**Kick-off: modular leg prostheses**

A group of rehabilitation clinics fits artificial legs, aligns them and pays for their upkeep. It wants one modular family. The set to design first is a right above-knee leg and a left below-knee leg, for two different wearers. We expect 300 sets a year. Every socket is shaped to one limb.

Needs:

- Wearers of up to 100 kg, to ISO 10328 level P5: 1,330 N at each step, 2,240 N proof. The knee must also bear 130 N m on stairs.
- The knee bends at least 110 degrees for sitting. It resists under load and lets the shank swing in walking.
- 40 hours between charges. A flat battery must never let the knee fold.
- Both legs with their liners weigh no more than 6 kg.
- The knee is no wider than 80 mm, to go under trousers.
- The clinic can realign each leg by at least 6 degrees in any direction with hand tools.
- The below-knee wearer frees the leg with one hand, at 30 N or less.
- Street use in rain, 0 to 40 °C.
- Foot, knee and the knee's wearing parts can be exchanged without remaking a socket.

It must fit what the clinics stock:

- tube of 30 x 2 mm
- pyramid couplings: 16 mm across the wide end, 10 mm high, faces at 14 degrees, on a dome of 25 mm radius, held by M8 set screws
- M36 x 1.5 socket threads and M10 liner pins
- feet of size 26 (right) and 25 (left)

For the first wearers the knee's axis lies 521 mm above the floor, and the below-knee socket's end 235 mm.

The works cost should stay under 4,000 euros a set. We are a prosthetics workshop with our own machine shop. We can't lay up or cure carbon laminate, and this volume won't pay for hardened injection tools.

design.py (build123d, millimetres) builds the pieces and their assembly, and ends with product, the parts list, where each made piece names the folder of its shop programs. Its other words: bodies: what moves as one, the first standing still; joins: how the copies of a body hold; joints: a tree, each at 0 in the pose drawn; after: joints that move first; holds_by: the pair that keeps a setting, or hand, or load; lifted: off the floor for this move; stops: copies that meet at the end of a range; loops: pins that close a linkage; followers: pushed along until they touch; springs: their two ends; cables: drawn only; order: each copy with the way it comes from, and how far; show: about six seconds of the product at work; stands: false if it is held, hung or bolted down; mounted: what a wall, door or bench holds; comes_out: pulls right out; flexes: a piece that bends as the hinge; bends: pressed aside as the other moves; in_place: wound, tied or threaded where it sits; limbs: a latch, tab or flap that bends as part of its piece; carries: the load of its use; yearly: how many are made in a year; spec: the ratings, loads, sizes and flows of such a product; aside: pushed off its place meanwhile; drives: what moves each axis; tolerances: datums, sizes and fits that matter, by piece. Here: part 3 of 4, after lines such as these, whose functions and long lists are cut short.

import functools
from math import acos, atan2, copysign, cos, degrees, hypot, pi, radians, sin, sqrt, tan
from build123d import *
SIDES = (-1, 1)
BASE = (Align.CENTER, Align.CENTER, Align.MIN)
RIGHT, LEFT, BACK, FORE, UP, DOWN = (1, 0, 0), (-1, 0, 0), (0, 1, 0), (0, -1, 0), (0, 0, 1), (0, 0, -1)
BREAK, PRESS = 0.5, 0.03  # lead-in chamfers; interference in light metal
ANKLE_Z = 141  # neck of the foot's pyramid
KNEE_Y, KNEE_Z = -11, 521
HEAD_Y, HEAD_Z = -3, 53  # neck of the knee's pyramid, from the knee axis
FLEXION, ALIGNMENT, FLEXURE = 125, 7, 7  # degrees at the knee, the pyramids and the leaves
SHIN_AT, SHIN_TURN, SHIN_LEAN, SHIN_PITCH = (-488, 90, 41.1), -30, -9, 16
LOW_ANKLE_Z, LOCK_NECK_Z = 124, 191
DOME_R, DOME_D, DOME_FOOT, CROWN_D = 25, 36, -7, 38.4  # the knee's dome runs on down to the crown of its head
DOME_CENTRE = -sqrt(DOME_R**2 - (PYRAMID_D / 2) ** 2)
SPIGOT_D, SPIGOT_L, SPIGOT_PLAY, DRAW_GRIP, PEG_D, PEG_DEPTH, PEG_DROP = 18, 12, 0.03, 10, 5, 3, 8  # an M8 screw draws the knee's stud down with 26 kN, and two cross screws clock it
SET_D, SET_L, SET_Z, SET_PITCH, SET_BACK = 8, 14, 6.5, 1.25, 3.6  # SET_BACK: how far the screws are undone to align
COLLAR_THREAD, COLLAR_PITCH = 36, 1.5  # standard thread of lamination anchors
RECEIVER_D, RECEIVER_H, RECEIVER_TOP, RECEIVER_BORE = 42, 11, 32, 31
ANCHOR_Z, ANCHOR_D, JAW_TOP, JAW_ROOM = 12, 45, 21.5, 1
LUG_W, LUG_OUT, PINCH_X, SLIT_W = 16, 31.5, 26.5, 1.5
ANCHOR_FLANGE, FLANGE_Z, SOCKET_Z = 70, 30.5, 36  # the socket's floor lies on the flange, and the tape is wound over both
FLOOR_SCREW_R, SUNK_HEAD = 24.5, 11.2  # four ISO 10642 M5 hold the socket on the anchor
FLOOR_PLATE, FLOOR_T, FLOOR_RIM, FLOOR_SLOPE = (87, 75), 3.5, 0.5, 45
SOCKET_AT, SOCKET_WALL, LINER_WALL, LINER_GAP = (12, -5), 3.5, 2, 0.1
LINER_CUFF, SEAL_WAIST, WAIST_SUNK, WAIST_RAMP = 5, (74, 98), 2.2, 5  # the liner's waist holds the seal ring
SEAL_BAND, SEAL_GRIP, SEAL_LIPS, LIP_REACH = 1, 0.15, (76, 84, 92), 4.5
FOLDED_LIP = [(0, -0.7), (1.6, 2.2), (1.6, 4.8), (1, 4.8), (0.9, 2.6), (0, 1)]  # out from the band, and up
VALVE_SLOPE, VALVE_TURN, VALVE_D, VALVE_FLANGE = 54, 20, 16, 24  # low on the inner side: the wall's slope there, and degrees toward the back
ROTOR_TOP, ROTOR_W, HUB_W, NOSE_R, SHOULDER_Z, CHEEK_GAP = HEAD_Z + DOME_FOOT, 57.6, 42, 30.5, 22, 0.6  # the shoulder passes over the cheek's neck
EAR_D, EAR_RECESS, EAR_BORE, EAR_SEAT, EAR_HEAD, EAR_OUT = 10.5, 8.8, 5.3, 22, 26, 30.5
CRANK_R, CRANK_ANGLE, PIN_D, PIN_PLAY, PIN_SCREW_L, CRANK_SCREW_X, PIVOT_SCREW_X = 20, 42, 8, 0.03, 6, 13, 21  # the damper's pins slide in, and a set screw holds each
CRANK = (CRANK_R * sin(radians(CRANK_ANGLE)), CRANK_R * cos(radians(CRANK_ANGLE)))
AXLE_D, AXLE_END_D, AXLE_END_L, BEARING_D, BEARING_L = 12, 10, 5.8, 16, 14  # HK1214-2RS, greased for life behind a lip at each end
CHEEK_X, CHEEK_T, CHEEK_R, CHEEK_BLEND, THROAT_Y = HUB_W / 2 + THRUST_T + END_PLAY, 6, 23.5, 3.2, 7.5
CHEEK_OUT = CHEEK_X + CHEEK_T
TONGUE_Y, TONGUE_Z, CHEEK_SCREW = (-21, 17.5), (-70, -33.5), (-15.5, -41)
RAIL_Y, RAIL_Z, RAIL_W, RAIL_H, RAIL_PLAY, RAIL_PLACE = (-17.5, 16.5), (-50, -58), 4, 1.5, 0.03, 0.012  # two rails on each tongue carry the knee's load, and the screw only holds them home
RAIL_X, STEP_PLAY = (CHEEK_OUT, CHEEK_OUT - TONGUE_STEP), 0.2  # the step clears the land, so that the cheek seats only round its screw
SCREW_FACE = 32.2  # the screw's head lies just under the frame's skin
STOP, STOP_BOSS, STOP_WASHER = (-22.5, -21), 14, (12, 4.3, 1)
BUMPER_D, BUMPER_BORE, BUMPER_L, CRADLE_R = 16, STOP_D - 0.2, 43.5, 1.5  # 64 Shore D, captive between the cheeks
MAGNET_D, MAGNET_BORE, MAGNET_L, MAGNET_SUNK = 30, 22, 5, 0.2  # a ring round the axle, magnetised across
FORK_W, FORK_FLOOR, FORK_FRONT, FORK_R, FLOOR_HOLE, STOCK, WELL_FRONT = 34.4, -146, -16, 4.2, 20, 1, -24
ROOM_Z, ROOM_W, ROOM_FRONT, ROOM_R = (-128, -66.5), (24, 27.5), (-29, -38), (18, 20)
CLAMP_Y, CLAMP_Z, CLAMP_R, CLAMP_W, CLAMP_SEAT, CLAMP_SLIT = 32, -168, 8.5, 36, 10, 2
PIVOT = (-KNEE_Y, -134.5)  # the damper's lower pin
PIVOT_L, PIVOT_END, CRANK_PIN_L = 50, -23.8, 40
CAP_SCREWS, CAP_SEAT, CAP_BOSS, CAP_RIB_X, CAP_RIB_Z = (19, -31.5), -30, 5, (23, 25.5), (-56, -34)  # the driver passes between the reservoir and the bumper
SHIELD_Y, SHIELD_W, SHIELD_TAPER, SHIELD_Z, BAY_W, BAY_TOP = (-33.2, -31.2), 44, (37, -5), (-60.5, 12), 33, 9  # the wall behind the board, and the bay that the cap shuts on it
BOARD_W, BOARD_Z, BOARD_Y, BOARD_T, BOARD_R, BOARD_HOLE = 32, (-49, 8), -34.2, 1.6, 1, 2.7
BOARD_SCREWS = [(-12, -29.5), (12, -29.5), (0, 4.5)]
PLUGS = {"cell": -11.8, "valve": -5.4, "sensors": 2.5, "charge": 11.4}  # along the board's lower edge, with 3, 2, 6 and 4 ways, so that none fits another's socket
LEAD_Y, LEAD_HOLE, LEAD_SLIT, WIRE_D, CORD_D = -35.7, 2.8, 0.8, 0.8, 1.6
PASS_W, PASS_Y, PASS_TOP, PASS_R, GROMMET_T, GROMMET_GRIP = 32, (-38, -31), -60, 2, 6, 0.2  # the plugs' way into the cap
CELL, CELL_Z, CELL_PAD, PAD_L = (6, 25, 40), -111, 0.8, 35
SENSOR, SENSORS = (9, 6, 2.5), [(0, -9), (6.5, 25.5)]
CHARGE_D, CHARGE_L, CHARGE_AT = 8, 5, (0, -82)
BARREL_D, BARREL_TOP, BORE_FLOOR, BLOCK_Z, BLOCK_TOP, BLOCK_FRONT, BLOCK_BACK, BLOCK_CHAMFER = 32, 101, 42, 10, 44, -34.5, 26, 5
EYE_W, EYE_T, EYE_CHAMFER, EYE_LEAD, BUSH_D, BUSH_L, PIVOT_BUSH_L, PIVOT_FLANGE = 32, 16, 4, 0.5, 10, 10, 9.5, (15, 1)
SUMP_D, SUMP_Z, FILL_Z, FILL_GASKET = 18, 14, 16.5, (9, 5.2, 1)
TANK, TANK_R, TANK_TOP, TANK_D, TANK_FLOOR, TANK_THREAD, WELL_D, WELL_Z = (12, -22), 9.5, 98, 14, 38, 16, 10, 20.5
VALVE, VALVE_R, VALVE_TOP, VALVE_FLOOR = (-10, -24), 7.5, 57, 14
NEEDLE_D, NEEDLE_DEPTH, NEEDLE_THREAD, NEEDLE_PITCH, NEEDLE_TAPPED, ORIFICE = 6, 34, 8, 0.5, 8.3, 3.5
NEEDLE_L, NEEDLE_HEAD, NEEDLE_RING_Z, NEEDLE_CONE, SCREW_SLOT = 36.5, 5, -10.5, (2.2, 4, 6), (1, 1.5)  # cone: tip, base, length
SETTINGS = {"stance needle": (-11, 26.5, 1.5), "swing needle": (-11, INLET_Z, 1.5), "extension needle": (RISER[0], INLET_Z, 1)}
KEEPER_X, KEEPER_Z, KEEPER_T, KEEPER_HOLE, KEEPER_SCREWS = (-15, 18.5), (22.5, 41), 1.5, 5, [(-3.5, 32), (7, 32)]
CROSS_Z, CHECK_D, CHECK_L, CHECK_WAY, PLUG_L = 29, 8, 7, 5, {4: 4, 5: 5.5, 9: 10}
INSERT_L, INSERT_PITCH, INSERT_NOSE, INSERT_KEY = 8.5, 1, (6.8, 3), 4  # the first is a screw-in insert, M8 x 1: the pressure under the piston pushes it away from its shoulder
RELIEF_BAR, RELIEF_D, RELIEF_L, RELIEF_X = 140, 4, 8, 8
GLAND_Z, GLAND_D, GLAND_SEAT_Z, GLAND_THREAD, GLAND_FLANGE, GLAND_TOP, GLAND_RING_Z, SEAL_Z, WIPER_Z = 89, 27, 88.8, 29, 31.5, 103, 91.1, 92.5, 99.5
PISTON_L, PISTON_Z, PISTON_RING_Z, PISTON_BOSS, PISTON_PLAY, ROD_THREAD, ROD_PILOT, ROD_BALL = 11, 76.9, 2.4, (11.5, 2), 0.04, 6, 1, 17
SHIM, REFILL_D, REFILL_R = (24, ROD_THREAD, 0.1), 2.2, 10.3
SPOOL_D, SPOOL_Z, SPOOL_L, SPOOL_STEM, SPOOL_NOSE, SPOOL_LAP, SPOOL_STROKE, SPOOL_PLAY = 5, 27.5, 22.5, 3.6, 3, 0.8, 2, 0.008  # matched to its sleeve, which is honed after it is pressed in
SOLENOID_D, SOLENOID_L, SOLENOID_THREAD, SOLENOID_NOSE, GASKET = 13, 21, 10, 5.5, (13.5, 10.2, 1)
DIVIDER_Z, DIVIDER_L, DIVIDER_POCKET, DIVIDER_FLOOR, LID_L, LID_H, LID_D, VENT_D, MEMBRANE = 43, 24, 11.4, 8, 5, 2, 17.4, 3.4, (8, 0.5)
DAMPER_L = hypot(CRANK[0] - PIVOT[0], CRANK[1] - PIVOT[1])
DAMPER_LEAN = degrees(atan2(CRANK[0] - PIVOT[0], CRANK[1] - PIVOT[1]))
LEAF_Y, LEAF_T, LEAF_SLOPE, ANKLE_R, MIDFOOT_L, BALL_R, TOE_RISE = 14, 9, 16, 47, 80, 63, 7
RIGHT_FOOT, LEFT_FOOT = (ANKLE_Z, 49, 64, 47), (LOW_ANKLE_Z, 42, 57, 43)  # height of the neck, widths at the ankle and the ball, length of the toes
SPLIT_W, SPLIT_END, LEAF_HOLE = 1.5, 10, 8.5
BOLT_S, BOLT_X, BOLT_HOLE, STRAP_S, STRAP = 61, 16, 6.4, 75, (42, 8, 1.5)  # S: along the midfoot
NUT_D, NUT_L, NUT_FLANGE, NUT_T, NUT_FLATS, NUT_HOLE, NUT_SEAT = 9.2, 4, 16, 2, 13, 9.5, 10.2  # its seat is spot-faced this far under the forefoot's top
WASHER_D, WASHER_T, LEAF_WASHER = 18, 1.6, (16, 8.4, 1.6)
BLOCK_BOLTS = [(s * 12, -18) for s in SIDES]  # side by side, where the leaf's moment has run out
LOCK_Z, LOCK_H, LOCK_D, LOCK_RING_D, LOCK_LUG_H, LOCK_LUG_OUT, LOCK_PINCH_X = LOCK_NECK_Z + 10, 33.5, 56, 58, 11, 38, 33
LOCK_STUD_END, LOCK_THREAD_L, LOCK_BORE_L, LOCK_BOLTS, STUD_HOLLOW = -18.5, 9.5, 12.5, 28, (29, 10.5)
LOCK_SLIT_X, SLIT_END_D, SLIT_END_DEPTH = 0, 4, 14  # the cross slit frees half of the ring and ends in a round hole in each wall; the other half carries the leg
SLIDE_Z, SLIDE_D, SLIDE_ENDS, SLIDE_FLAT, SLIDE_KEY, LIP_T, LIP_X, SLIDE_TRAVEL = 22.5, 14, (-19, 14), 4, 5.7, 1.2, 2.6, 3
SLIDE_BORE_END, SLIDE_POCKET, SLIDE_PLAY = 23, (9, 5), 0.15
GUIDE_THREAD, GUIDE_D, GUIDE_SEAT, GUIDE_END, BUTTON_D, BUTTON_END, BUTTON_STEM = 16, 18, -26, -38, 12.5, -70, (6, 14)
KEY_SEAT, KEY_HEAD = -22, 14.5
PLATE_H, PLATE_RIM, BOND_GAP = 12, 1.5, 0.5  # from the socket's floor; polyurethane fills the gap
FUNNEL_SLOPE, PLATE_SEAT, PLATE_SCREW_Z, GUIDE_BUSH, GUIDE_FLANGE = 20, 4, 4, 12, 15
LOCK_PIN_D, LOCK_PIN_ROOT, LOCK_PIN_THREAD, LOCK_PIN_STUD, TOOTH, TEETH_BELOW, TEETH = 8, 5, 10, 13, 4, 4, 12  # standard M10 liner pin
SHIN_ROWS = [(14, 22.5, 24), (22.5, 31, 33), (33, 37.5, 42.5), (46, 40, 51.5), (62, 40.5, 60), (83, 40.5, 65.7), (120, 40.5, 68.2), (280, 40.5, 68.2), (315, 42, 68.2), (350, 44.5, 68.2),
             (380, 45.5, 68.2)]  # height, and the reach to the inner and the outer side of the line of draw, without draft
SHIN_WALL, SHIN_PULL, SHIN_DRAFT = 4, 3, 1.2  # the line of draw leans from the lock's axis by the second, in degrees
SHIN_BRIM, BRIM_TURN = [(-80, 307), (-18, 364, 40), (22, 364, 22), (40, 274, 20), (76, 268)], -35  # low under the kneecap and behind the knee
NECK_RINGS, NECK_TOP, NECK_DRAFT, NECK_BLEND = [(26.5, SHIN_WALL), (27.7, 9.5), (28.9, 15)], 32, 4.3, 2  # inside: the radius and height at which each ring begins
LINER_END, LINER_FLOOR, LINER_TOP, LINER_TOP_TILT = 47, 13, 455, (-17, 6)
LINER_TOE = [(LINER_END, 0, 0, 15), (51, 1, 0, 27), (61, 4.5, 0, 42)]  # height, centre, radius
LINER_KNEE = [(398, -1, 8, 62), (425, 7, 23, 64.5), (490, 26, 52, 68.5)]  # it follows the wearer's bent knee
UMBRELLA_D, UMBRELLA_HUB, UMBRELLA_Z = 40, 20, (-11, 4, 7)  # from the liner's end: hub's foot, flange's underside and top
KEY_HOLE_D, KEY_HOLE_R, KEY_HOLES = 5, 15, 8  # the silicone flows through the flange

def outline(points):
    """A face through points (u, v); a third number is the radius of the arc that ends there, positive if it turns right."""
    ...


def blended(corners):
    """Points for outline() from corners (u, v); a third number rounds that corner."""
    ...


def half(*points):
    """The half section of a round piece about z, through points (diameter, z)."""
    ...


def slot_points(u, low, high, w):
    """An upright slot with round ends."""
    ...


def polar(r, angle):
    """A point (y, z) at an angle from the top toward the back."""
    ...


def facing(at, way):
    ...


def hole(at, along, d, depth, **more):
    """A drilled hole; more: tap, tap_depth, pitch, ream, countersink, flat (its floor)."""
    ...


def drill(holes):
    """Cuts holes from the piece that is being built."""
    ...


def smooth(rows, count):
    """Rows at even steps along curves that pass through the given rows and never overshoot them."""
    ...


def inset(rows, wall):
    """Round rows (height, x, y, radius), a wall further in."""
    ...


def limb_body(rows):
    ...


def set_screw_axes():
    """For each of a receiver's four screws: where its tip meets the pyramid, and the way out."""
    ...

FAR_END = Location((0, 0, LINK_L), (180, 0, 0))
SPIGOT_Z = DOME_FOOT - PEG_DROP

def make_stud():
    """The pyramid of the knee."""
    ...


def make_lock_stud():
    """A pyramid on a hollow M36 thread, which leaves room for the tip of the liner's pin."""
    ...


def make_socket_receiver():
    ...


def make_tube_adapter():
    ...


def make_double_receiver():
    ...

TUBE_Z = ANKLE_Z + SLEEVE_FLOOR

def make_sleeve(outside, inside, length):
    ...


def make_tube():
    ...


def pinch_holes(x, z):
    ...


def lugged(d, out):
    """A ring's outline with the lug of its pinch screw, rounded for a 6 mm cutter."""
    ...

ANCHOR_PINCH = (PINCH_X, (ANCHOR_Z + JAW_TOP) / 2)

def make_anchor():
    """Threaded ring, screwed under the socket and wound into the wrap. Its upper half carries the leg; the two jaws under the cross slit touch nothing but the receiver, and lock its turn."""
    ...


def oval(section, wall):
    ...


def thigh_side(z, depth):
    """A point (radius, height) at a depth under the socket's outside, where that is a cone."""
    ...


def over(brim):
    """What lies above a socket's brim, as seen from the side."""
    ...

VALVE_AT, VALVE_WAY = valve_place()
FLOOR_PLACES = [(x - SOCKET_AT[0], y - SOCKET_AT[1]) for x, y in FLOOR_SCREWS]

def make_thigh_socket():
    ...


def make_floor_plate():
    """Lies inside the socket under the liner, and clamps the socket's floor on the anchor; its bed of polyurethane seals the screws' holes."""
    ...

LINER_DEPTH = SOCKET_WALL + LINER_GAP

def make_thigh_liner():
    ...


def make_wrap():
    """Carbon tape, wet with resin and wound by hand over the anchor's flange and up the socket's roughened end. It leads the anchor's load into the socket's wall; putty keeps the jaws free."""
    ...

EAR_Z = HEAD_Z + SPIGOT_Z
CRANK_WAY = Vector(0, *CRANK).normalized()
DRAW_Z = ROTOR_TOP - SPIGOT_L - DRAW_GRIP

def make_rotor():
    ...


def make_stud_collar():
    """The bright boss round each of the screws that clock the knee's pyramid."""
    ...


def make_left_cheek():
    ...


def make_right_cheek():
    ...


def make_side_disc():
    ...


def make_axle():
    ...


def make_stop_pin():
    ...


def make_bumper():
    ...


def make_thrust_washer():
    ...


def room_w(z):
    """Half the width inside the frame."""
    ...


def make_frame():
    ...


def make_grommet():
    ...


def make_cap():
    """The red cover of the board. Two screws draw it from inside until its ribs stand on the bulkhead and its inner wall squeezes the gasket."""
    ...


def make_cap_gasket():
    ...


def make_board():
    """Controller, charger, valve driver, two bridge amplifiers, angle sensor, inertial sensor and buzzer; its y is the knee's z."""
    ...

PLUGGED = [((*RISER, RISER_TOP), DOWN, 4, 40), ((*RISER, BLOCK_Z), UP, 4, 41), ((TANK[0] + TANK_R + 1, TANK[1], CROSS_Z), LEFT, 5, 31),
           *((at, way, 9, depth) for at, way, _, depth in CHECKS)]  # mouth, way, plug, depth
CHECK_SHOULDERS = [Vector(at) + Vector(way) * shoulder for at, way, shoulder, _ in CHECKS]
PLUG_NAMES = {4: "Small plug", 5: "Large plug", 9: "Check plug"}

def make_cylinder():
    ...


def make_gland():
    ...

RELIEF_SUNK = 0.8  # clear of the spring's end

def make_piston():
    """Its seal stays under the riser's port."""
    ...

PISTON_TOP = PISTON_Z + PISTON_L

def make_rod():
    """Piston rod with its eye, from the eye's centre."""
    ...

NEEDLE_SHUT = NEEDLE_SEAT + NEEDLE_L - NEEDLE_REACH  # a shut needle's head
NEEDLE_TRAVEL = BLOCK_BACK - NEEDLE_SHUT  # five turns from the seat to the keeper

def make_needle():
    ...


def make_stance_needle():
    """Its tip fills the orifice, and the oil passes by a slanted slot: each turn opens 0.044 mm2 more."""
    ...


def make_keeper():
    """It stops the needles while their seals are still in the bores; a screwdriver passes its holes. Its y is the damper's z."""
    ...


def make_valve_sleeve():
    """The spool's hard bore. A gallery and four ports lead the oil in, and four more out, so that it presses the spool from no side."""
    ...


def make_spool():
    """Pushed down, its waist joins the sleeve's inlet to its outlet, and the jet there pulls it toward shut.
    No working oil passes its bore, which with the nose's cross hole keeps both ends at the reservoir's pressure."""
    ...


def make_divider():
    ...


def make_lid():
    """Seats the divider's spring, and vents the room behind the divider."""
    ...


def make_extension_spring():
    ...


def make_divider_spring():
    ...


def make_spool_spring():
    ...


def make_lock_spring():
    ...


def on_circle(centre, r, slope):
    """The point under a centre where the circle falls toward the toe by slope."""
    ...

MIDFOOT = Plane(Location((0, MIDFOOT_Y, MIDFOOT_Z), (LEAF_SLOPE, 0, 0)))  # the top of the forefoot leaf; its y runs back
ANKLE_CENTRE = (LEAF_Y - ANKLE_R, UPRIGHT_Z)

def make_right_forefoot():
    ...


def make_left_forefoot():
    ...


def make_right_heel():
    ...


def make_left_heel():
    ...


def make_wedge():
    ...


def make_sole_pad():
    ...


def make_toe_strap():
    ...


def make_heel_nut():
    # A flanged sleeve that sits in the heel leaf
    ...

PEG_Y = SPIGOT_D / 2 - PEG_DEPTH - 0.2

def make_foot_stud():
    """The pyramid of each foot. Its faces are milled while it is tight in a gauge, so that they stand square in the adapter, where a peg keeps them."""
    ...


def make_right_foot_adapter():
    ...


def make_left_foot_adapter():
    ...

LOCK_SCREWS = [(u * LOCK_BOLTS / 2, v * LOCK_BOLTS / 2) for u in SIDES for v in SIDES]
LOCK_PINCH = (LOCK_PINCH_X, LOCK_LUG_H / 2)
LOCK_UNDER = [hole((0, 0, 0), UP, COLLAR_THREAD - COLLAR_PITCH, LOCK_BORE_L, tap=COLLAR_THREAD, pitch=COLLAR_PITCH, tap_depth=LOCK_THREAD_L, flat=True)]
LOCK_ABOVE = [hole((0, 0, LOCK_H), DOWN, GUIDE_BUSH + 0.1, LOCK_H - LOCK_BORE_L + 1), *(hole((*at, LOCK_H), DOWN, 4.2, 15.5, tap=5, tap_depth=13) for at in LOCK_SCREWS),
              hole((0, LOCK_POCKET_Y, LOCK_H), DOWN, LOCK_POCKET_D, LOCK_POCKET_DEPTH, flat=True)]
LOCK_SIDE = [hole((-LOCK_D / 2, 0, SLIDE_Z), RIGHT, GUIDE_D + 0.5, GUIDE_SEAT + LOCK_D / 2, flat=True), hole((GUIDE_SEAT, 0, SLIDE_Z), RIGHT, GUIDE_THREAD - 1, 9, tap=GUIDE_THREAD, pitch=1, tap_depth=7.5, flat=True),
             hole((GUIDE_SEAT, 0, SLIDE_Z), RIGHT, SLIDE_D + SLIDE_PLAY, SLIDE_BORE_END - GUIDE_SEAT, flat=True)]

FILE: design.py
LOCK_FRONT = [hole((0, -LOCK_D / 2, SLIDE_Z), BACK, KEY_HEAD, KEY_SEAT + LOCK_D / 2, flat=True), hole((0, KEY_SEAT, SLIDE_Z), BACK, 6.8, 21, tap=8, tap_depth=18.5)]

SLIT_ENDS = [hole((LOCK_SLIT_X, s * LOCK_RING_D / 2, LOCK_LUG_H + SLIT_W / 2), (0, -s, 0), SLIT_END_D, SLIT_END_DEPTH, flat=True) for s in SIDES]


def make_lock_housing():
    with BuildPart() as housing:
        Cylinder(LOCK_D / 2, LOCK_H, align=BASE)
        extrude(lugged(LOCK_RING_D, LOCK_LUG_OUT), LOCK_LUG_H)
        with Locations((LOCK_SLIT_X, 0, LOCK_LUG_H)):
            Box(LOCK_D, 2 * LOCK_D, SLIT_W, align=(Align.MIN, Align.CENTER, Align.MIN), mode=Mode.SUBTRACT)
        with Locations((LOCK_D / 2, 0, 0)):
            Box(LOCK_D, SLIT_W, LOCK_BORE_L, align=BASE, mode=Mode.SUBTRACT)
        drill([*LOCK_UNDER, *LOCK_ABOVE, *LOCK_SIDE, *LOCK_FRONT, *SLIT_ENDS, *pinch_holes(*LOCK_PINCH)])
    return housing.part


def slide_section():
    """The slide lies along its own z, with its button toward -z."""
    (low, high), (pocket, depth), (stem, reach) = SLIDE_ENDS, SLIDE_POCKET, BUTTON_STEM
    return half((0, low - reach), (stem - 1.4, low - reach), (stem, low - reach + 0.7), (stem, low - 1.6), (stem - 1.4, low - 1.6), (stem - 1.4, low), (SLIDE_D - 2 * BREAK, low), (SLIDE_D, low + BREAK),
                (SLIDE_D, high - BREAK), (SLIDE_D - 2 * BREAK, high), (pocket, high), (pocket, high - depth), (0, high - depth))


WINDOW_W, WINDOW_BACK, LIP_ROOM = LOCK_PIN_D + 0.4, -LOCK_PIN_D / 2 - SLIDE_TRAVEL - 0.3, LOCK_PIN_D / 2 + 0.7
FLAT_ENDS = (-GUIDE_BUSH / 2 - SLIDE_TRAVEL, GUIDE_BUSH / 2 + 1)


def window(end, top=0):
    return Plane.XZ.offset(-top) * outline(slot_points(0, WINDOW_BACK, end, WINDOW_W))


def make_lock_slide():
    """The pawl: the lip at the end of its window drops over a tooth of the pin. Its own y points up."""
    with BuildPart() as slide:
        revolve(slide_section(), Axis.Z)
        with Locations((0, SLIDE_FLAT, sum(FLAT_ENDS) / 2)):  # the guide bush stands in this notch and ends the travel
            Box(2 * SLIDE_D, SLIDE_D, FLAT_ENDS[1] - FLAT_ENDS[0], align=(Align.CENTER, Align.MIN, Align.CENTER), mode=Mode.SUBTRACT)
        with Locations((-SLIDE_KEY, 0, 0)):  # the key screw's tip stands beside this flat and keeps the slide from turning
            Box(SLIDE_D, SLIDE_D, 4 * SLIDE_D, align=(Align.MAX, Align.CENTER, Align.CENTER), mode=Mode.SUBTRACT)
        extrude(window(LIP_X), SLIDE_D, both=True, mode=Mode.SUBTRACT)
        extrude(window(LIP_ROOM, SLIDE_FLAT - LIP_T), SLIDE_D, dir=FORE, mode=Mode.SUBTRACT)
    return slide.part


def button_guide_section():
    inner, root, bore = SLIDE_ENDS[0], GUIDE_THREAD - 1.4, BUTTON_D + 0.1
    return half((bore, inner), (root, inner), (GUIDE_THREAD, inner - 0.7), (GUIDE_THREAD, GUIDE_SEAT + 1.5), (root, GUIDE_SEAT + 1.5), (root, GUIDE_SEAT), (GUIDE_D, GUIDE_SEAT),
                (GUIDE_D, GUIDE_END + 1), (GUIDE_D - 2, GUIDE_END), (bore, GUIDE_END))


def make_button_guide():
    with BuildPart() as guide:
        revolve(button_guide_section(), Axis.Z)
    return guide.part


BUTTON_HOLES = [hole((0, 0, SLIDE_ENDS[0]), DOWN, 5, BUTTON_STEM[1] + 5, tap=BUTTON_STEM[0], tap_depth=BUTTON_STEM[1] + 2)]


def button_section():
    return half((0, BUTTON_END), (BUTTON_D - 2.4, BUTTON_END), (BUTTON_D, BUTTON_END + 1.2, -1.2), (BUTTON_D, SLIDE_ENDS[0] - BREAK), (BUTTON_D - 2 * BREAK, SLIDE_ENDS[0]), (0, SLIDE_ENDS[0]))


def make_button():
    with BuildPart() as button:
        revolve(button_section(), Axis.Z)
        drill(BUTTON_HOLES)
    return button.part


PLATE_HOLES = [h for at in LOCK_SCREWS for h in (hole((*at, PLATE_H), DOWN, 9, PLATE_H - PLATE_SCREW_Z, flat=True), hole((*at, PLATE_SCREW_Z), DOWN, 5.5, PLATE_SCREW_Z + 1))]


def plate_r(z):
    return NECK_RINGS[0][0] - BOND_GAP + z * tan(radians(NECK_DRAFT))


def funnel(d):
    """A point of the one cone that plate and bush form."""
    return d, PLATE_H - (plate_r(PLATE_H) - PLATE_RIM - d / 2) * tan(radians(FUNNEL_SLOPE))


def lock_plate_section():
    bore, recess, rim = (GUIDE_BUSH - 0.05) / 2, GUIDE_FLANGE / 2 + 0.1, plate_r(PLATE_H)
    return Plane.XZ * outline(blended([(bore, 0), (plate_r(0), 0, NECK_BLEND), (rim, PLATE_H), (rim - PLATE_RIM, PLATE_H), (recess, funnel(2 * recess)[1]), (recess, PLATE_SEAT), (bore, PLATE_SEAT)]))


def make_lock_plate():
    """A low dish, bedded with polyurethane in the socket's neck. Four screws clamp the socket's floor between it and the housing, and its funnel steers the pin to the bush.
    A step leaves about 12 MPa in the neck's PETG."""
    with BuildPart() as plate:
        revolve(lock_plate_section(), Axis.Z)
        drill(PLATE_HOLES)
    return plate.part


BUSH_FOOT = SLIDE_Z + SLIDE_FLAT + 0.1 - LOCK_H - SHIN_WALL
BUSH_BORE = LOCK_PIN_D + 0.2


def guide_bush_section():
    return half((BUSH_BORE, BUSH_FOOT), (GUIDE_BUSH - 2 * BREAK, BUSH_FOOT), (GUIDE_BUSH, BUSH_FOOT + BREAK), (GUIDE_BUSH, PLATE_SEAT), (GUIDE_FLANGE, PLATE_SEAT),
                (GUIDE_FLANGE, funnel(GUIDE_FLANGE - 0.6)[1]), funnel(GUIDE_FLANGE - 0.6), funnel(BUSH_BORE))


def make_guide_bush():
    with BuildPart() as bush:
        revolve(guide_bush_section(), Axis.Z)
    return bush.part


LIP_Z = SLIDE_Z + SLIDE_FLAT - LIP_T - LOCK_H - LINER_END  # the lip's underside, from the liner's end
PIN_TIP = LIP_Z - (TEETH_BELOW - 1) * TOOTH - 5
PIN_FREE = LIP_Z + LIP_T - PIN_TIP + 2  # the lift that takes the pin's tip clear of the slide
PIN_COLLAR = (14, 3, 12)  # diameter, height, across its flats


def lock_pin_section():
    first, seat, root = LIP_Z - (TEETH_BELOW - 1) * TOOTH, UMBRELLA_Z[0], LOCK_PIN_THREAD - 2.2
    teeth = [p for k in range(TEETH) for z in [first + k * TOOTH] for p in ((LOCK_PIN_D, z), (LOCK_PIN_ROOT, z), (LOCK_PIN_ROOT, z + LIP_T + 0.3), (LOCK_PIN_D, z + TOOTH - 0.3))]
    return half((0, PIN_TIP), (LOCK_PIN_D, PIN_TIP + LOCK_PIN_D / 2, -LOCK_PIN_D / 2), *teeth, (LOCK_PIN_D, seat - PIN_COLLAR[1]), (PIN_COLLAR[0], seat - PIN_COLLAR[1]), (PIN_COLLAR[0], seat), (root, seat),
                (root, seat + 2.4), (LOCK_PIN_THREAD, seat + 2.4), (LOCK_PIN_THREAD, seat + LOCK_PIN_STUD - 1), (root, seat + LOCK_PIN_STUD), (0, seat + LOCK_PIN_STUD))


def make_lock_pin():
    with BuildPart() as pin:
        revolve(lock_pin_section(), Axis.Z)
        Box(PIN_COLLAR[2], 2 * PIN_COLLAR[0], 200, mode=Mode.INTERSECT)
    return pin.part


UMBRELLA_HOLES = [hole((0, 0, UMBRELLA_Z[0]), UP, 8.5, LOCK_PIN_STUD + 3.8, tap=LOCK_PIN_THREAD, tap_depth=LOCK_PIN_STUD + 1.5, flat=True)]
UMBRELLA_KEYS = [hole((*polar(KEY_HOLE_R, 360 * k / KEY_HOLES), UMBRELLA_Z[2]), DOWN, KEY_HOLE_D, 4.5) for k in range(KEY_HOLES)]


def umbrella_section():
    foot, under, top = UMBRELLA_Z
    return half((0, foot), (UMBRELLA_HUB - 2, foot), (UMBRELLA_HUB, foot + 1), (UMBRELLA_HUB, under - 1), (UMBRELLA_D, top - 1.5), (UMBRELLA_D, top), (0, top))


def umbrella_body():
    with BuildPart() as body:
        revolve(umbrella_section(), Axis.Z)
        drill(UMBRELLA_KEYS)
    return body.part


def make_umbrella():
    """The threaded cap that is primed and moulded into the liner's end."""
    body = umbrella_body()
    with BuildPart() as umbrella:
        add(body)
        drill(UMBRELLA_HOLES)
    return umbrella.part


SHIN_OUTSIDE = [(z, (outer - inner) / 2 - z * tan(radians(SHIN_PULL)), 0, (inner + outer) / 2 + z * tan(radians(SHIN_DRAFT))) for z, inner, outer in smooth(SHIN_ROWS, 60)]
SHIN_HOLES = [hole((*at, 0), UP, d, SHIN_WALL + 1) for at, d in (((0, 0), GUIDE_BUSH + 0.5), *((at, 5.5) for at in LOCK_SCREWS))]


def neck_ring(r, z, out):
    """The half section of one of the neck's rings, grown outward from the model."""
    draft = radians(NECK_DRAFT)
    r, z = r + out * tan(pi / 4 - draft / 2), z - out
    return Plane.XZ * outline(blended([(0, z), (r, z, NECK_BLEND + out), (r + (NECK_TOP - z) * tan(draft), NECK_TOP), (0, NECK_TOP)]))


@functools.cache
def shin_body(out):
    """The model of the limb and the lock's dummy, with a wall on it."""
    with BuildPart() as body:
        add(limb_body(inset(SHIN_OUTSIDE, SHIN_WALL - out)))
        for ring in NECK_RINGS:
            revolve(neck_ring(*ring, out), Axis.Z)
    return body.part


def over_shin_brim():
    return Solid.extrude(Plane.YZ.offset(-100) * over(SHIN_BRIM), (200, 0, 0)).rotate(Axis.Z, BRIM_TURN)


def make_shin_socket():
    """A clear sheet, drawn hot over the model of one wearer's limb, and trimmed."""
    outside, model = shin_body(SHIN_WALL), shin_body(0)
    with BuildPart() as socket:
        add(outside)
        add(model, mode=Mode.SUBTRACT)
        add(over_shin_brim(), mode=Mode.SUBTRACT)
        drill(SHIN_HOLES)
    return socket.part


def shin_liner_rows():
    fitted = inset(SHIN_OUTSIDE, SHIN_WALL + 3 * LINER_GAP)
    return smooth([(z - LINER_END, *row) for z, *row in (*LINER_TOE, *(r for r in fitted if LINER_TOE[-1][0] + 10 < r[0] < LINER_KNEE[0][0] - 30), *LINER_KNEE)], 56)


@functools.cache
def shin_liner_bodies():
    """The liner's outside and its hollow, from its end; both run on past its top."""
    rows = shin_liner_rows()
    hollow = [r for r in inset(rows, LINER_WALL) if r[0] > LINER_FLOOR + 5]
    return limb_body(rows), limb_body([(LINER_FLOOR, *hollow[0][1:3], hollow[0][3] - 11), *hollow])


LINER_RIM = Plane(Location((0, 0, LINER_TOP - LINER_END), (*LINER_TOP_TILT, 0)))


def make_shin_liner():
    (outside, hollow), cap = shin_liner_bodies(), umbrella_body()
    with BuildPart() as liner:
        add(outside)
        add(hollow, mode=Mode.SUBTRACT)
        split(bisect_by=LINER_RIM, keep=Keep.BOTTOM)
        add(cap, mode=Mode.SUBTRACT)
    return liner.part


# ---------------------------------------------------------------- bought parts
def cut_key(across, z, depth):
    extrude(Plane.XY.offset(z) * Face(Wire.make_polygon([(across / sqrt(3) * cos(k * pi / 3), across / sqrt(3) * sin(k * pi / 3)) for k in range(6)])), dir=DOWN, amount=depth, mode=Mode.SUBTRACT)


def make_screw(kind, d, length):
    """A standard screw; its origin is on the face that bears, or on the top of a countersunk or headless one."""
    key = {2.2: 1.3, 2.5: 1.5, 3: 2, 4: 2.5, 5: 3, 6: 4, 8: 5}[d]
    heads = {"cap": {5: (8.5, 5), 6: (10, 6), 8: (13, 8)}, "button": {3: (5.7, 1.65), 4: (7.6, 2.2), 5: (9.5, 2.75), 8: (14, 4.4)}, "pan": {2.2: (4.2, 1.8), 2.5: (5, 2.1)}, "sunk": {5: (SUNK_HEAD, 3.1)}, "hex": {6: (10, 4)}}
    w, h = heads.get(kind, {}).get(d, (d, 0))
    tip = [(0, -length), (0.8 * d, -length), (d, 0.1 * d - length)]
    with BuildPart() as screw:
        if kind == "cap":
            revolve(half(*tip, (d, 0), (w, 0), (w, 0.9 * h), (0.9 * w, h), (0, h)), Axis.Z)
            cut_key(key + 1, h, h / 2)
        elif kind in ("button", "pan"):
            revolve(half(*tip, (d, 0), (w, 0), (w, 0.15 * h), (0.45 * w, h, -0.6 * w), (0, h)), Axis.Z)
            cut_key(key, h, 0.6 * h)
        elif kind == "sunk":
            revolve(half(*tip, (d, -h), (w, 0), (0, 0)), Axis.Z)
            cut_key(key, 0, 0.7 * h)
        elif kind == "hex":
            revolve(half(*tip, (d, 0), (0, 0)), Axis.Z)
            with BuildSketch():
                RegularPolygon(w / 2, 6, major_radius=False)
            extrude(amount=h)
        else:
            revolve(half(*tip, (d, 0), (0, 0)), Axis.Z)
            cut_key(d / 2, 0, 0.39 * length)
    return screw.part


def make_dowel(d, length, *holes):
    with BuildPart() as dowel:
        Cylinder(d / 2, length, align=BASE)
        chamfer(dowel.edges().filter_by(GeomType.CIRCLE), 0.1 * d)
        drill(holes)
    return dowel.part


def make_o_ring(bore, cord):
    with BuildPart() as ring:
        Torus((bore + cord) / 2, cord / 2)
    return ring.part


def make_needle_bearing():
    with BuildPart() as bearing:
        Cylinder(BEARING_D / 2, BEARING_L, align=BASE)
        fillet(bearing.edges().filter_by(GeomType.CIRCLE), 0.4)
        Hole(AXLE_D / 2 + 0.01)
    return bearing.part


def make_pivot_bush():
    """Its flange runs on the frame's fork; its origin is under the flange."""
    (flange, t), bore = PIVOT_FLANGE, PIN_D + 0.04
    with BuildPart() as bush:
        revolve(half((bore, -t), (flange, -t), (flange, 0), (BUSH_D, 0), (BUSH_D, PIVOT_BUSH_L - t), (bore, PIVOT_BUSH_L - t)), Axis.Z)
    return bush.part


def make_check_valve():
    """Shut, with the ball on its seat; oil passes along z. Its origin is in its middle."""
    d, end = CHECK_D + PRESS, CHECK_L / 2
    with BuildPart() as valve:
        revolve(half((CHECK_WAY - 1, -end), (d, -end), (d, end), (CHECK_D - 1.5, end), (CHECK_D - 1.5, -1), (CHECK_WAY - 1, -1)), Axis.Z)
        Sphere(CHECK_WAY / 2)
    return valve.part


def make_check_insert():
    """The screw-in check valve, shut; oil passes along z. Its origin is at its nose."""
    (nose, plain), inlet, seat = INSERT_NOSE, INSERT_KEY - 0.2, -CHECK_L / 2 - 1
    with BuildPart() as valve:
        revolve(half((inlet, -INSERT_L), (CHECK_D, -INSERT_L), (CHECK_D, -plain), (nose, -plain), (nose, 0), (nose - 1, 0), (nose - 1, seat), (inlet, seat)), Axis.Z)
        with BuildSketch(Plane.XY.offset(-INSERT_L)):
            RegularPolygon(INSERT_KEY / 2, 6, major_radius=False)
        extrude(amount=INSERT_KEY / 2, mode=Mode.SUBTRACT)
        with Locations((0, 0, -CHECK_L / 2)):
            Sphere(CHECK_WAY / 2)
    return valve.part


def make_block(size):
    with BuildPart() as block:
        Box(*size, align=BASE)
        fillet(block.edges().filter_by(Axis.Z), 1)
    return block.part


def make_pad():
    with BuildPart() as pad:
        Box(CELL_PAD, CELL[1], PAD_L, align=BASE)
    return pad.part


def make_button_part(d, length):
    with BuildPart() as part:
        Cylinder(d / 2, length, align=BASE)
        chamfer(part.edges().filter_by(GeomType.CIRCLE), 0.2)
    return part.part


def make_expander(d):
    """A sleeve that a ball, driven into it, swells against the hole; its origin is on its outer end."""
    tight, length = d + 0.02, PLUG_L[d]
    with BuildPart() as plug:
        revolve(half((0, -length), (d - 1, -length), (tight, BREAK - length), (tight, 0), (d - 1, 0), (d - 1, -d / 2), (0, -BREAK, (1 - d) / 2)), Axis.Z)
    return plug.part


SOLENOID_Z = VALVE_TOP + GASKET[2]
PLUNGER_FOOT = SPOOL_Z + SPOOL_L - SOLENOID_Z


def make_solenoid():
    with BuildPart() as case:
        revolve(half((3.1, -SOLENOID_NOSE), (SOLENOID_THREAD, -SOLENOID_NOSE), (SOLENOID_THREAD, 0), (SOLENOID_D, 0), (SOLENOID_D, SOLENOID_L - 1), (SOLENOID_D - 2, SOLENOID_L), (0, SOLENOID_L),
                     (0, 15), (6.1, 15), (6.1, 5 - SPOOL_STROKE), (3.1, 5 - SPOOL_STROKE)), Axis.Z)
    return case.part


def make_plunger():
    with BuildPart() as plunger:
        revolve(half((0, PLUNGER_FOOT), (3, PLUNGER_FOOT), (3, 5), (6, 5), (6, 15), (0, 15)), Axis.Z)
    return plunger.part


def make_seal_ring():
    """As fitted: the socket has folded its three thin lips upward, so that the outside air presses them on the wall.
    Free, they stand 3.2 mm proud of that wall, and so still touch it when the limb has lost 1.5 mm of radius and the socket is 0.75 mm wide."""
    (low, high), seat = SEAL_WAIST, LINER_DEPTH + WAIST_SUNK
    lips = [(lip + up, SEAL_BAND + out) for lip in SEAL_LIPS for out, up in FOLDED_LIP]
    section = [(low, -SEAL_GRIP), (low, SEAL_BAND), *lips, (high, SEAL_BAND), (high, -SEAL_GRIP)]
    with BuildPart() as ring:
        add(oval(Plane.XZ * outline([thigh_side(z, seat - out) for z, out in section]), LINER_DEPTH))
    return ring.part


def make_air_valve():
    with BuildPart() as valve:
        revolve(half((3, 0.6 - SOCKET_WALL), (VALVE_D, 0.6 - SOCKET_WALL), (VALVE_D, 0), (VALVE_FLANGE, 0), (VALVE_FLANGE, 2), (VALVE_D + 2, 6, -5), (3, 6)), Axis.Z)
    return valve.part


# ---------------------------------------------------------------- where each part sits
KNEE = Pos(0, KNEE_Y, KNEE_Z)
HEAD = KNEE * Pos(0, HEAD_Y, HEAD_Z)
THIGH = HEAD * Pos(*SOCKET_AT, SOCKET_Z)
DAMPER = KNEE * Location((0, *PIVOT), (-DAMPER_LEAN, 0, 0))
NEEDLES = [DAMPER * facing((x, NEEDLE_SHUT + lift, z), BACK) for x, z, lift in SETTINGS.values()]
BOARD = KNEE * Plane((0, BOARD_Y, 0), RIGHT, FORE).location
ANKLE = Pos(0, 0, ANKLE_Z)
SHIN = Pos(*SHIN_AT) * Rot(0, 0, SHIN_TURN) * Rot(0, SHIN_LEAN, 0) * Rot(SHIN_PITCH, 0, 0)
LOW_ANKLE = SHIN * Pos(0, 0, LOW_ANKLE_Z)
LOCK = SHIN * Pos(0, 0, LOCK_Z)
SLIDE = LOCK * Plane((0, 0, SLIDE_Z), BACK, RIGHT).location
SHIN_FLOOR = LOCK * Pos(0, 0, LOCK_H)
PLATE = SHIN_FLOOR * Pos(0, 0, SHIN_WALL)
LINER = SHIN_FLOOR * Pos(0, 0, LINER_END)
FEET, ANKLES = [Pos(), SHIN], [ANKLE, LOW_ANKLE]
PYRAMIDS = [HEAD, ANKLE, LOW_ANKLE * FAR_END, LOW_ANKLE]
SET_SCREWS = [at * facing(tip + way * SET_L, way) for at in PYRAMIDS for tip, way in set_screw_axes()]
WALL_LEAN = degrees(atan2(ROOM_W[1] - ROOM_W[0], ROOM_Z[1] - ROOM_Z[0]))
CELL_SEAT = KNEE * Location((-room_w(CELL_Z), 0, CELL_Z), (0, -WALL_LEAN, 0))
CHARGE_X = 30.8


# ---------------------------------------------------------------- words for the product
def point(frame, *at):
    return [round(v, 4) for v in (frame * Pos(*at)).position]


def heading(frame, way):
    return [round(v, 6) for v in (frame * Pos(*way)).position - frame.position]


def copies(name, *numbers):
    return [f"{name}-{n}" for n in numbers]


def made(folder, material, finish, *threads):
    return {"folder": folder, "material": material, "finish": finish, **({"threads": list(threads)} if threads else {})}


def carbon_leaf(kind, size, grams):
    return {"bought": f"carbon {kind} spring for prosthetic feet, size {size}, category 6 (100 kg), drilled, tested to ISO 10328 P5", "material": "carbon fibre and epoxy laminate",
            "finish": "#19191b plastic", "grams": grams}


def thread(male, d, pitch, start, end):
    return {"male": male, "d": d, "pitch": pitch, "from": [0, 0, start], "to": [0, 0, end]}


def tapped(holes):
    """The fine threads among some holes."""
    return [{"male": False, "d": h["tap"], "pitch": h["pitch"], "from": h["at"], "to": list(Vector(h["at"]) + Vector(h["along"]) * h["tap_depth"])} for h in holes if "pitch" in h]


def flanks(sides, width):
    return {"features": [{"at": [s * (x + RAIL_H / 2), 0, z + t * width / 2], "place": RAIL_PLACE} for s in sides for x, z in zip(RAIL_X, RAIL_Z) for t in SIDES]}


def put(names, way=None, travel=0, frame=Location()):
    return {"put": [names] if isinstance(names, str) else names, **({"from": heading(frame, way), "travel": travel} if way else {})}


def pair(name, travel, first=1):
    """Two copies that come from the two sides of the knee."""
    return [put(f"{name}-{first}", LEFT, travel), put(f"{name}-{first + 1}", RIGHT, travel)]


def set_screws_in(first):
    return [put(f"Set screw-{k + 1}", UP, SET_L + 4, SET_SCREWS[k]) for k in range(first - 1, first + 3)]


def alignment(name, on, moves, k, stud):
    """A pyramid in its receiver, and the four screws that set it."""
    screws = range(4 * k + 1, 4 * k + 5)
    carrier = moves if k == 2 else on
    return [{"name": name, "type": "ball", "on": on, "moves": moves, "at": point(PYRAMIDS[k], 0, 0, DOME_CENTRE), "axis": heading(PYRAMIDS[k], UP),
             "range": {"tilt": [-ALIGNMENT, ALIGNMENT], "lean": [-ALIGNMENT, ALIGNMENT], "turn": [-3, 3]}, "after": {f"set screw {n}": UNDONE for n in screws},
             "holds_by": [f"Set screw-{screws[0]}", stud], "lifted": True},
            *({"name": f"set screw {n}", "type": "screw", "on": carrier, "moves": f"set screw {n}", "at": point(SET_SCREWS[n - 1], 0, 0, 0), "axis": heading(SET_SCREWS[n - 1], UP),
               "pitch": SET_PITCH, "range": [0, 360 * SET_L / SET_PITCH], "comes_out": True} for n in screws)]


def aligning(turns, tilt):
    return {**{f"set screw {n + 1}": turns for n in range(len(SET_SCREWS))}, **{f"{name} alignment.{way}": tilt for name in ("socket", "right foot", "lock", "left foot") for way in ("tilt", "lean")}}


def foot_parts(k):
    """All that the forefoot leaf of the first or second foot carries below the ankle."""
    return [HEELS[k - 1], f"Heel wedge-{k}", f"Toe strap-{k}", *(c for name in ("Heel washer", "Heel bolt", "Heel nut", "Sole pad") for c in copies(name, 2 * k - 1, 2 * k))]


def foot_steps(k, leaf):
    foot, sole = FEET[k - 1], FEET[k - 1] * MIDFOOT.location
    return [put(leaf), put(f"Heel wedge-{k}", (0, 1, -1), 30, foot), put(HEELS[k - 1], DOWN, 30, sole), put(copies("Heel nut", 2 * k - 1, 2 * k), DOWN, 15, sole),
            put(copies("Heel washer", 2 * k - 1, 2 * k), UP, 10, sole), put(copies("Heel bolt", 2 * k - 1, 2 * k), UP, 20, sole), put(f"Toe strap-{k}", UP, 10, sole),
            put(copies("Sole pad", 2 * k - 1, 2 * k), DOWN, 10, foot),
            {"group": f"ankle {k}", "steps": [put(ADAPTERS[k - 1]), put(f"Foot stud-{k}", UP, 20, foot), put(f"Stud peg-{k}", BACK, 20, foot)]},
            put(f"@ankle {k}", (0, -1, 1), 25, foot), put(copies("Leaf washer", 2 * k - 1, 2 * k), BACK, 8, foot), put(copies("Leaf screw", 2 * k - 1, 2 * k), BACK, 26, foot)]


def lead(d, colour, plug, side, *way):
    """A wire beside points (body, frame, place, heading), and then up through the grommet to its plug on the board."""
    way = [*way, *(("shank", KNEE, (PLUGS[plug], y, z), UP) for y, z in ((LEAD_Y, ROOM_Z[1] - 2), (LEAD_Y, PASS_TOP), (BOARD_Y - BOARD_T - 1.2, BOARD_Z[0])))]
    return {"d": d, "finish": f"{colour} plastic",
            "through": [[body, point(frame, x + side * 0.55 * d, y, z), heading(frame, Vector(ahead).normalized())] for body, frame, (x, y, z), ahead in way]}


def wires(plug, colours, *way):
    return [lead(WIRE_D, colour, plug, 2 * k + 1 - len(colours), *way) for k, colour in enumerate(colours)]


AL6061, AL7075, ACETAL = "aluminium 6061-T6", "aluminium 7075-T6", "acetal (POM)"
STAINLESS = "stainless steel 420"
BLACK_ANODISED, BLACK_STEEL = "black anodised", "blackened steel"
SOLENOID = "cartridge push solenoid M10x1, wet armature, 3.7 V, 4 ohm, 3.4 W at 25% duty, 1.5 N at 2 mm stroke"
FLEX_AT = on_circle(ANKLE_CENTRE, ANKLE_R + LEAF_T / 2, 80)
UNDONE = 360 * SET_BACK / SET_PITCH
NEEDLE_COPIES = ["Stance needle-1", "Needle-1", "Needle-2"]
NEEDLE_RANGES = [[360 * (end - lift) / NEEDLE_PITCH for end in (0, NEEDLE_TRAVEL)] for _, _, lift in SETTINGS.values()]
LEAVES = {"right": "Right forefoot leaf-1", "left": "Left forefoot leaf-1"}
HEELS, ADAPTERS = ["Right heel leaf-1", "Left heel leaf-1"], ["Right foot adapter-1", "Left foot adapter-1"]

if __name__ == "__main__":
    set_screw, cheek_screw, sunk_screw, pivot_bush = make_screw("set", SET_D, SET_L), make_screw("sunk", 5, 10), make_screw("sunk", 5, 12), make_pivot_bush()
    side_disc, needle_bearing, thrust_washer, needle = make_side_disc(), make_needle_bearing(), make_thrust_washer(), make_needle()
    foot_stud, leaf_washer, wedge, toe_strap, heel_nut = make_foot_stud(), make_sleeve(*LEAF_WASHER), make_wedge(), make_toe_strap(), make_heel_nut()
    pinch_screw, lock_screw, axle_screw, stop_screw = make_screw("cap", 5, 16), make_screw("cap", 5, 20), make_screw("button", 5, 10), make_screw("button", 4, 10)
    cap_screw, board_screw, leaf_screw, heel_bolt = make_screw("pan", 2.2, 9.5), make_screw("pan", 2.5, 5), make_screw("button", 8, 20), make_screw("hex", 6, 14)
    keeper_screw, check_valve = make_screw("button", 3, 6), make_check_valve()
    small_plug, large_plug, check_plug = (make_expander(size) for size in PLUG_NAMES)
    axle_washer, heel_washer, sensor = make_sleeve(15, 5.3, 1), make_sleeve(WASHER_D, 6.4, WASHER_T), make_block(SENSOR)
    needle_ring, stud_collar, stop_washer = make_o_ring(4.2, 1), make_stud_collar(), make_sleeve(*STOP_WASHER)
    pin_screw, stud_peg, sole_pad = make_screw("set", 4, PIN_SCREW_L), make_dowel(PEG_D, 8), make_sole_pad()
    bolts = [foot * MIDFOOT.location * Pos(s * BOLT_X, -BOLT_S) for foot in FEET for s in SIDES]
    assembly = Compound(children=[
        THIGH * make_thigh_socket(),  # Thigh socket-1
        THIGH * make_thigh_liner(),  # Thigh liner-1
        THIGH * make_seal_ring(),  # Seal ring-1
        THIGH * facing(VALVE_AT, VALVE_WAY) * make_air_valve(),  # Air valve-1
        HEAD * make_wrap(),  # Socket wrap-1
        HEAD * make_anchor(),  # Socket anchor-1
        THIGH * Pos(0, 0, SOCKET_WALL) * make_floor_plate(),  # Floor plate-1
        *[THIGH * Pos(*at, SOCKET_WALL + FLOOR_T) * sunk_screw for at in FLOOR_PLACES],  # Floor screw
        HEAD * make_socket_receiver(),  # Socket receiver-1
        HEAD * facing((ANCHOR_PINCH[0], -LUG_W / 2, ANCHOR_PINCH[1]), FORE) * pinch_screw,  # Pinch screw-1
        LOCK * facing((LOCK_PINCH[0], -LUG_W / 2, LOCK_PINCH[1]), FORE) * pinch_screw,  # Pinch screw-2
        *[at * set_screw for at in SET_SCREWS],  # Set screw

        HEAD * make_stud(),  # Pyramid stud-1
        *[at * Rot(0, 0, 90) * foot_stud for at in ANKLES],  # Foot stud
        KNEE * make_rotor(),  # Rotor-1
        *[KNEE * facing((0, HEAD_Y, EAR_Z), (s, 0, 0)) * stud_collar for s in SIDES],  # Stud collar
        *[KNEE * facing((s * EAR_HEAD, HEAD_Y, EAR_Z), (s, 0, 0)) * lock_screw for s in SIDES],  # Stud screw
        KNEE * facing((0, HEAD_Y, DRAW_Z), DOWN) * make_screw("cap", 8, 20),  # Knee stud screw-1
        KNEE * facing((HUB_W / 2 - MAGNET_SUNK, 0, 0), LEFT) * make_sleeve(MAGNET_D, MAGNET_BORE, MAGNET_L),  # Magnet-1
        *[KNEE * facing((s * (HUB_W / 2 - BREAK), 0, 0), (-s, 0, 0)) * needle_bearing for s in SIDES],  # Needle bearing
        KNEE * facing((-CRANK_PIN_L / 2, *CRANK), RIGHT) * make_dowel(PIN_D, CRANK_PIN_L),  # Crank pin-1
        KNEE * facing(Vector(CRANK_SCREW_X, *CRANK) + CRANK_WAY * (PIN_D / 2 + PIN_SCREW_L), CRANK_WAY) * pin_screw,  # Pin screw-1
        KNEE * facing((0, 0, 0), RIGHT) * make_axle(),  # Axle-1
        *[KNEE * facing((s * CHEEK_X, 0, 0), (-s, 0, 0)) * thrust_washer for s in SIDES],  # Thrust washer
        KNEE * make_left_cheek(),  # Outer cheek-1
        KNEE * make_right_cheek(),  # Inner cheek-1
        *[KNEE * facing((s * CHEEK_OUT, 0, 0), (s, 0, 0)) * axle_washer for s in SIDES],  # Axle washer
        *[KNEE * facing((s * (CHEEK_OUT + 1), 0, 0), (s, 0, 0)) * axle_screw for s in SIDES],  # Axle screw
        *[KNEE * facing((s * CHEEK_OUT, 0, 0), (s, 0, 0)) * side_disc for s in SIDES],  # Side disc
        KNEE * facing((0, *STOP), RIGHT) * make_stop_pin(),  # Stop pin-1
        KNEE * facing((-BUMPER_L / 2, *STOP), RIGHT) * make_bumper(),  # Bumper-1
        *[KNEE * facing((s * CHEEK_OUT, *STOP), (s, 0, 0)) * stop_washer for s in SIDES],  # Stop washer
        *[KNEE * facing((s * (CHEEK_OUT + STOP_WASHER[2]), *STOP), (s, 0, 0)) * stop_screw for s in SIDES],  # Stop screw
        KNEE * make_frame(),  # Frame-1
        *[KNEE * facing((s * SCREW_FACE, *CHEEK_SCREW), (s, 0, 0)) * cheek_screw for s in SIDES],  # Front cheek screw
        KNEE * facing((PIVOT_END, *PIVOT), RIGHT) * make_dowel(PIN_D, PIVOT_L, hole((0, 0, PIVOT_L), DOWN, 4.2, 12)),  # Lower pin-1
        KNEE * facing((PIVOT_SCREW_X, PIVOT[0] + PIN_D / 2 + PIN_SCREW_L, PIVOT[1]), BACK) * pin_screw,  # Pin screw-2
        KNEE * facing((CLAMP_SEAT, CLAMP_Y, CLAMP_Z), RIGHT) * make_screw("cap", 6, 25),  # Clamp screw-1
        KNEE * make_cap(),  # Knee cap-1
        KNEE * Plane((0, SHIELD_Y[0], 0), RIGHT, FORE).location * make_cap_gasket(),  # Cap gasket-1
        *[KNEE * facing((s * CAP_SCREWS[0], CAP_SEAT, CAP_SCREWS[1]), BACK) * cap_screw for s in SIDES],  # Cap screw
        BOARD * make_board(),  # Control board-1
        *[BOARD * Pos(x, z, BOARD_T) * board_screw for x, z in BOARD_SCREWS],  # Board screw
        CELL_SEAT * Pos(CELL_PAD + CELL[0] / 2, 0) * make_block(CELL),  # Cell-1
        CELL_SEAT * Pos(CELL_PAD / 2, 0) * make_pad(),  # Cell pad-1
        KNEE * Pos(0, 0, PASS_TOP - GROMMET_T) * make_grommet(),  # Lead grommet-1
        *[KNEE * Pos(x, y, FORK_FLOOR) * sensor for x, y in SENSORS],  # Load sensor
        KNEE * facing((CHARGE_X, *CHARGE_AT), LEFT) * make_button_part(CHARGE_D, CHARGE_L),  # Charging socket-1
        DAMPER * make_cylinder(),  # Cylinder-1
        *[DAMPER * facing((s * EYE_W / 2, 0, 0), (-s, 0, 0)) * pivot_bush for s in SIDES],  # Pivot bush
        DAMPER * facing((-BUSH_L / 2, 0, DAMPER_L), RIGHT) * make_sleeve(BUSH_D, PIN_D + 0.04, BUSH_L),  # Eye bush-1
        DAMPER * make_gland(),  # Gland-1
        DAMPER * Pos(0, 0, GLAND_RING_Z) * make_o_ring(24, 1.5),  # Gland seal-1
        DAMPER * Pos(0, 0, PISTON_Z + PISTON_RING_Z) * make_o_ring(22.4, 2),  # Bore seal-1
        DAMPER * Pos(0, 0, SEAL_Z) * make_o_ring(9.5, 2),  # Rod seal-1
        DAMPER * Pos(0, 0, WIPER_Z) * make_o_ring(9.5, 1.5),  # Rod wiper-1
        DAMPER * Pos(0, 0, PISTON_Z) * make_piston(),  # Piston-1
        DAMPER * Pos(0, 0, PISTON_TOP) * make_sleeve(*SHIM),  # Piston shim-1
        DAMPER * Pos(RELIEF_X, 0, PISTON_Z + RELIEF_SUNK) * make_button_part(RELIEF_D + PRESS, RELIEF_L),  # Relief valve-1
        DAMPER * Pos(0, 0, DAMPER_L) * make_rod(),  # Piston rod-1
        DAMPER * Pos(0, 0, SUMP_Z) * make_extension_spring(),  # Extension spring-1
        NEEDLES[0] * make_stance_needle(),  # Stance needle-1
        *[at * needle for at in NEEDLES[1:]],  # Needle
        *[at * Pos(0, 0, NEEDLE_RING_Z) * needle_ring for at in NEEDLES],  # Needle seal
        DAMPER * Plane((0, BLOCK_BACK + KEEPER_T, 0), RIGHT, FORE).location * make_keeper(),  # Needle keeper-1
        *[DAMPER * facing((x, BLOCK_BACK + KEEPER_T, z), BACK) * keeper_screw for x, z in KEEPER_SCREWS],  # Keeper screw
        *[DAMPER * facing(at, -Vector(way)) * small_plug for at, way, size, _ in PLUGGED if size == 4],  # Small plug
        *[DAMPER * facing(at, -Vector(way)) * large_plug for at, way, size, _ in PLUGGED if size == 5],  # Large plug
        *[DAMPER * facing(at, -Vector(way)) * check_plug for at, way, size, _ in PLUGGED if size == 9],  # Check plug
        DAMPER * facing(CHECK_SHOULDERS[0], BACK) * make_check_insert(),  # Screw-in check valve-1
        DAMPER * facing(CHECK_SHOULDERS[1], BACK) * Pos(0, 0, CHECK_L / 2) * check_valve,  # Check valve-1
        DAMPER * facing((0, BLOCK_BACK, FILL_Z), BACK) * make_sleeve(*FILL_GASKET),  # Fill gasket-1
        DAMPER * facing((0, BLOCK_BACK + FILL_GASKET[2], FILL_Z), BACK) * make_screw("button", 5, 8),  # Fill screw-1
        DAMPER * Pos(*VALVE) * make_valve_sleeve(),  # Valve sleeve-1
        DAMPER * Pos(*VALVE, SPOOL_Z) * make_spool(),  # Spool-1
        DAMPER * Pos(*VALVE, VALVE_FLOOR) * make_spool_spring(),  # Spool spring-1
        DAMPER * Pos(*VALVE, VALVE_TOP) * make_sleeve(*GASKET),  # Solenoid gasket-1
        DAMPER * Pos(*VALVE, SOLENOID_Z) * make_solenoid(),  # Solenoid-1
        DAMPER * Pos(*VALVE, SOLENOID_Z) * make_plunger(),  # Solenoid plunger-1
        DAMPER * Pos(*TANK, DIVIDER_Z) * make_divider(),  # Divider-1
        DAMPER * Pos(*TANK, DIVIDER_Z + 3) * make_o_ring(11, 1.5),  # Divider seal-1
        DAMPER * Pos(*TANK, DIVIDER_Z + DIVIDER_FLOOR) * make_divider_spring(),  # Divider spring-1
        DAMPER * Pos(*TANK, TANK_TOP) * make_lid(),  # Reservoir lid-1
        DAMPER * Pos(*TANK, TANK_TOP + LID_H) * make_button_part(*MEMBRANE),  # Vent membrane-1
        Pos(0, 0, TUBE_Z) * make_tube(),  # Tube-1
        ANKLE * make_tube_adapter(),  # Tube adapter-1
        ANKLE * Pos(0, 0, DOME_FOOT) * make_right_foot_adapter(),  # Right foot adapter-1
        LOW_ANKLE * Pos(0, 0, DOME_FOOT) * make_left_foot_adapter(),  # Left foot adapter-1
        *[at * facing((0, PEG_Y, SPIGOT_Z), BACK) * stud_peg for at in ANKLES],  # Stud peg
        *[at * facing((x, LEAF_Y + LEAF_T, DOME_FOOT + z), BACK) * leaf_washer for at in ANKLES for x, z in BLOCK_BOLTS],  # Leaf washer
        *[at * facing((x, LEAF_Y + LEAF_T + LEAF_WASHER[2], DOME_FOOT + z), BACK) * leaf_screw for at in ANKLES for x, z in BLOCK_BOLTS],  # Leaf screw
        FEET[0] * make_right_forefoot(),  # Right forefoot leaf-1
        FEET[1] * make_left_forefoot(),  # Left forefoot leaf-1
        FEET[0] * make_right_heel(),  # Right heel leaf-1
        FEET[1] * make_left_heel(),  # Left heel leaf-1
        *[foot * wedge for foot in FEET],  # Heel wedge
        *[foot * MIDFOOT.location * Pos(0, -STRAP_S) * toe_strap for foot in FEET],  # Toe strap
        *[foot * Pos(s * (ball + SPLIT_W) / 4, 0) * sole_pad for foot, (_, _, ball, _) in zip(FEET, (RIGHT_FOOT, LEFT_FOOT)) for s in SIDES],  # Sole pad
        *[at * heel_washer for at in bolts],  # Heel washer
        *[at * Pos(0, 0, WASHER_T) * heel_bolt for at in bolts],  # Heel bolt
        *[at * Pos(0, 0, -NUT_SEAT) * heel_nut for at in bolts],  # Heel nut
        LOW_ANKLE * make_double_receiver(),  # Double receiver-1
        PYRAMIDS[2] * make_lock_stud(),  # Lock stud-1
        LOCK * make_lock_housing(),  # Lock housing-1
        SLIDE * make_lock_slide(),  # Lock slide-1
        SLIDE * Pos(0, 0, SLIDE_ENDS[1] - SLIDE_POCKET[1]) * make_lock_spring(),  # Lock spring-1
        SLIDE * make_button_guide(),  # Button guide-1
        SLIDE * make_button(),  # Lock button-1
        LOCK * facing((0, KEY_SEAT, SLIDE_Z), FORE) * make_screw("button", 8, 16),  # Key screw-1
        PLATE * make_lock_plate(),  # Lock plate-1
        PLATE * make_guide_bush(),  # Guide bush-1
        *[PLATE * Pos(*at, PLATE_SCREW_Z) * lock_screw for at in LOCK_SCREWS],  # Lock screw
        SHIN_FLOOR * make_shin_socket(),  # Shin socket-1
        LINER * make_shin_liner(),  # Shin liner-1
        LINER * make_umbrella(),  # Liner cap-1
        LINER * make_lock_pin(),  # Lock pin-1
    ])

product = {
    "name": "Modular leg prostheses: above-knee leg with hydraulic knee, below-knee leg with pin lock",
    "yearly": 300,
    "pieces": {
        "Thigh socket": made("thigh_socket", "PETG", "clear"),
        "Thigh liner": made("thigh_liner", "silicone", "#e6e6e0 rubber"),
        "Socket anchor": made("socket_anchor", AL7075, BLACK_ANODISED, thread(False, COLLAR_THREAD, COLLAR_PITCH, ANCHOR_Z, SOCKET_Z)),
        "Floor plate": made("floor_plate", AL6061, "anodised aluminium"),
        "Socket receiver": made("socket_receiver", STAINLESS, "stainless steel", thread(True, COLLAR_THREAD, COLLAR_PITCH, RECEIVER_H + 2.5, RECEIVER_TOP)),
        "Pyramid stud": made("pyramid_stud", STAINLESS, "stainless steel"),
        "Rotor": made("rotor", AL7075, "anodised aluminium"),
        "Stud collar": made("stud_collar", "stainless steel 303", "stainless steel"),
        "Axle": made("axle", "bearing steel 100Cr6", "chrome"),
        "Thrust washer": made("thrust_washer", ACETAL, "black plastic"),
        "Outer cheek": made("outer_cheek", AL7075, "anodised aluminium"),
        "Inner cheek": made("inner_cheek", AL7075, "anodised aluminium"),
        "Side disc": made("side_disc", AL6061, BLACK_ANODISED),
        "Stop pin": made("stop_pin", STAINLESS, "stainless steel"),
        "Bumper": made("bumper", "TPU", "black rubber"),
        "Frame": made("frame", "aluminium A356", "#141416 paint"),
        "Knee cap": made("knee_cap", "PA12", "#b80f1c paint"),
        "Cap gasket": made("cap_gasket", "foam", "black foam"),
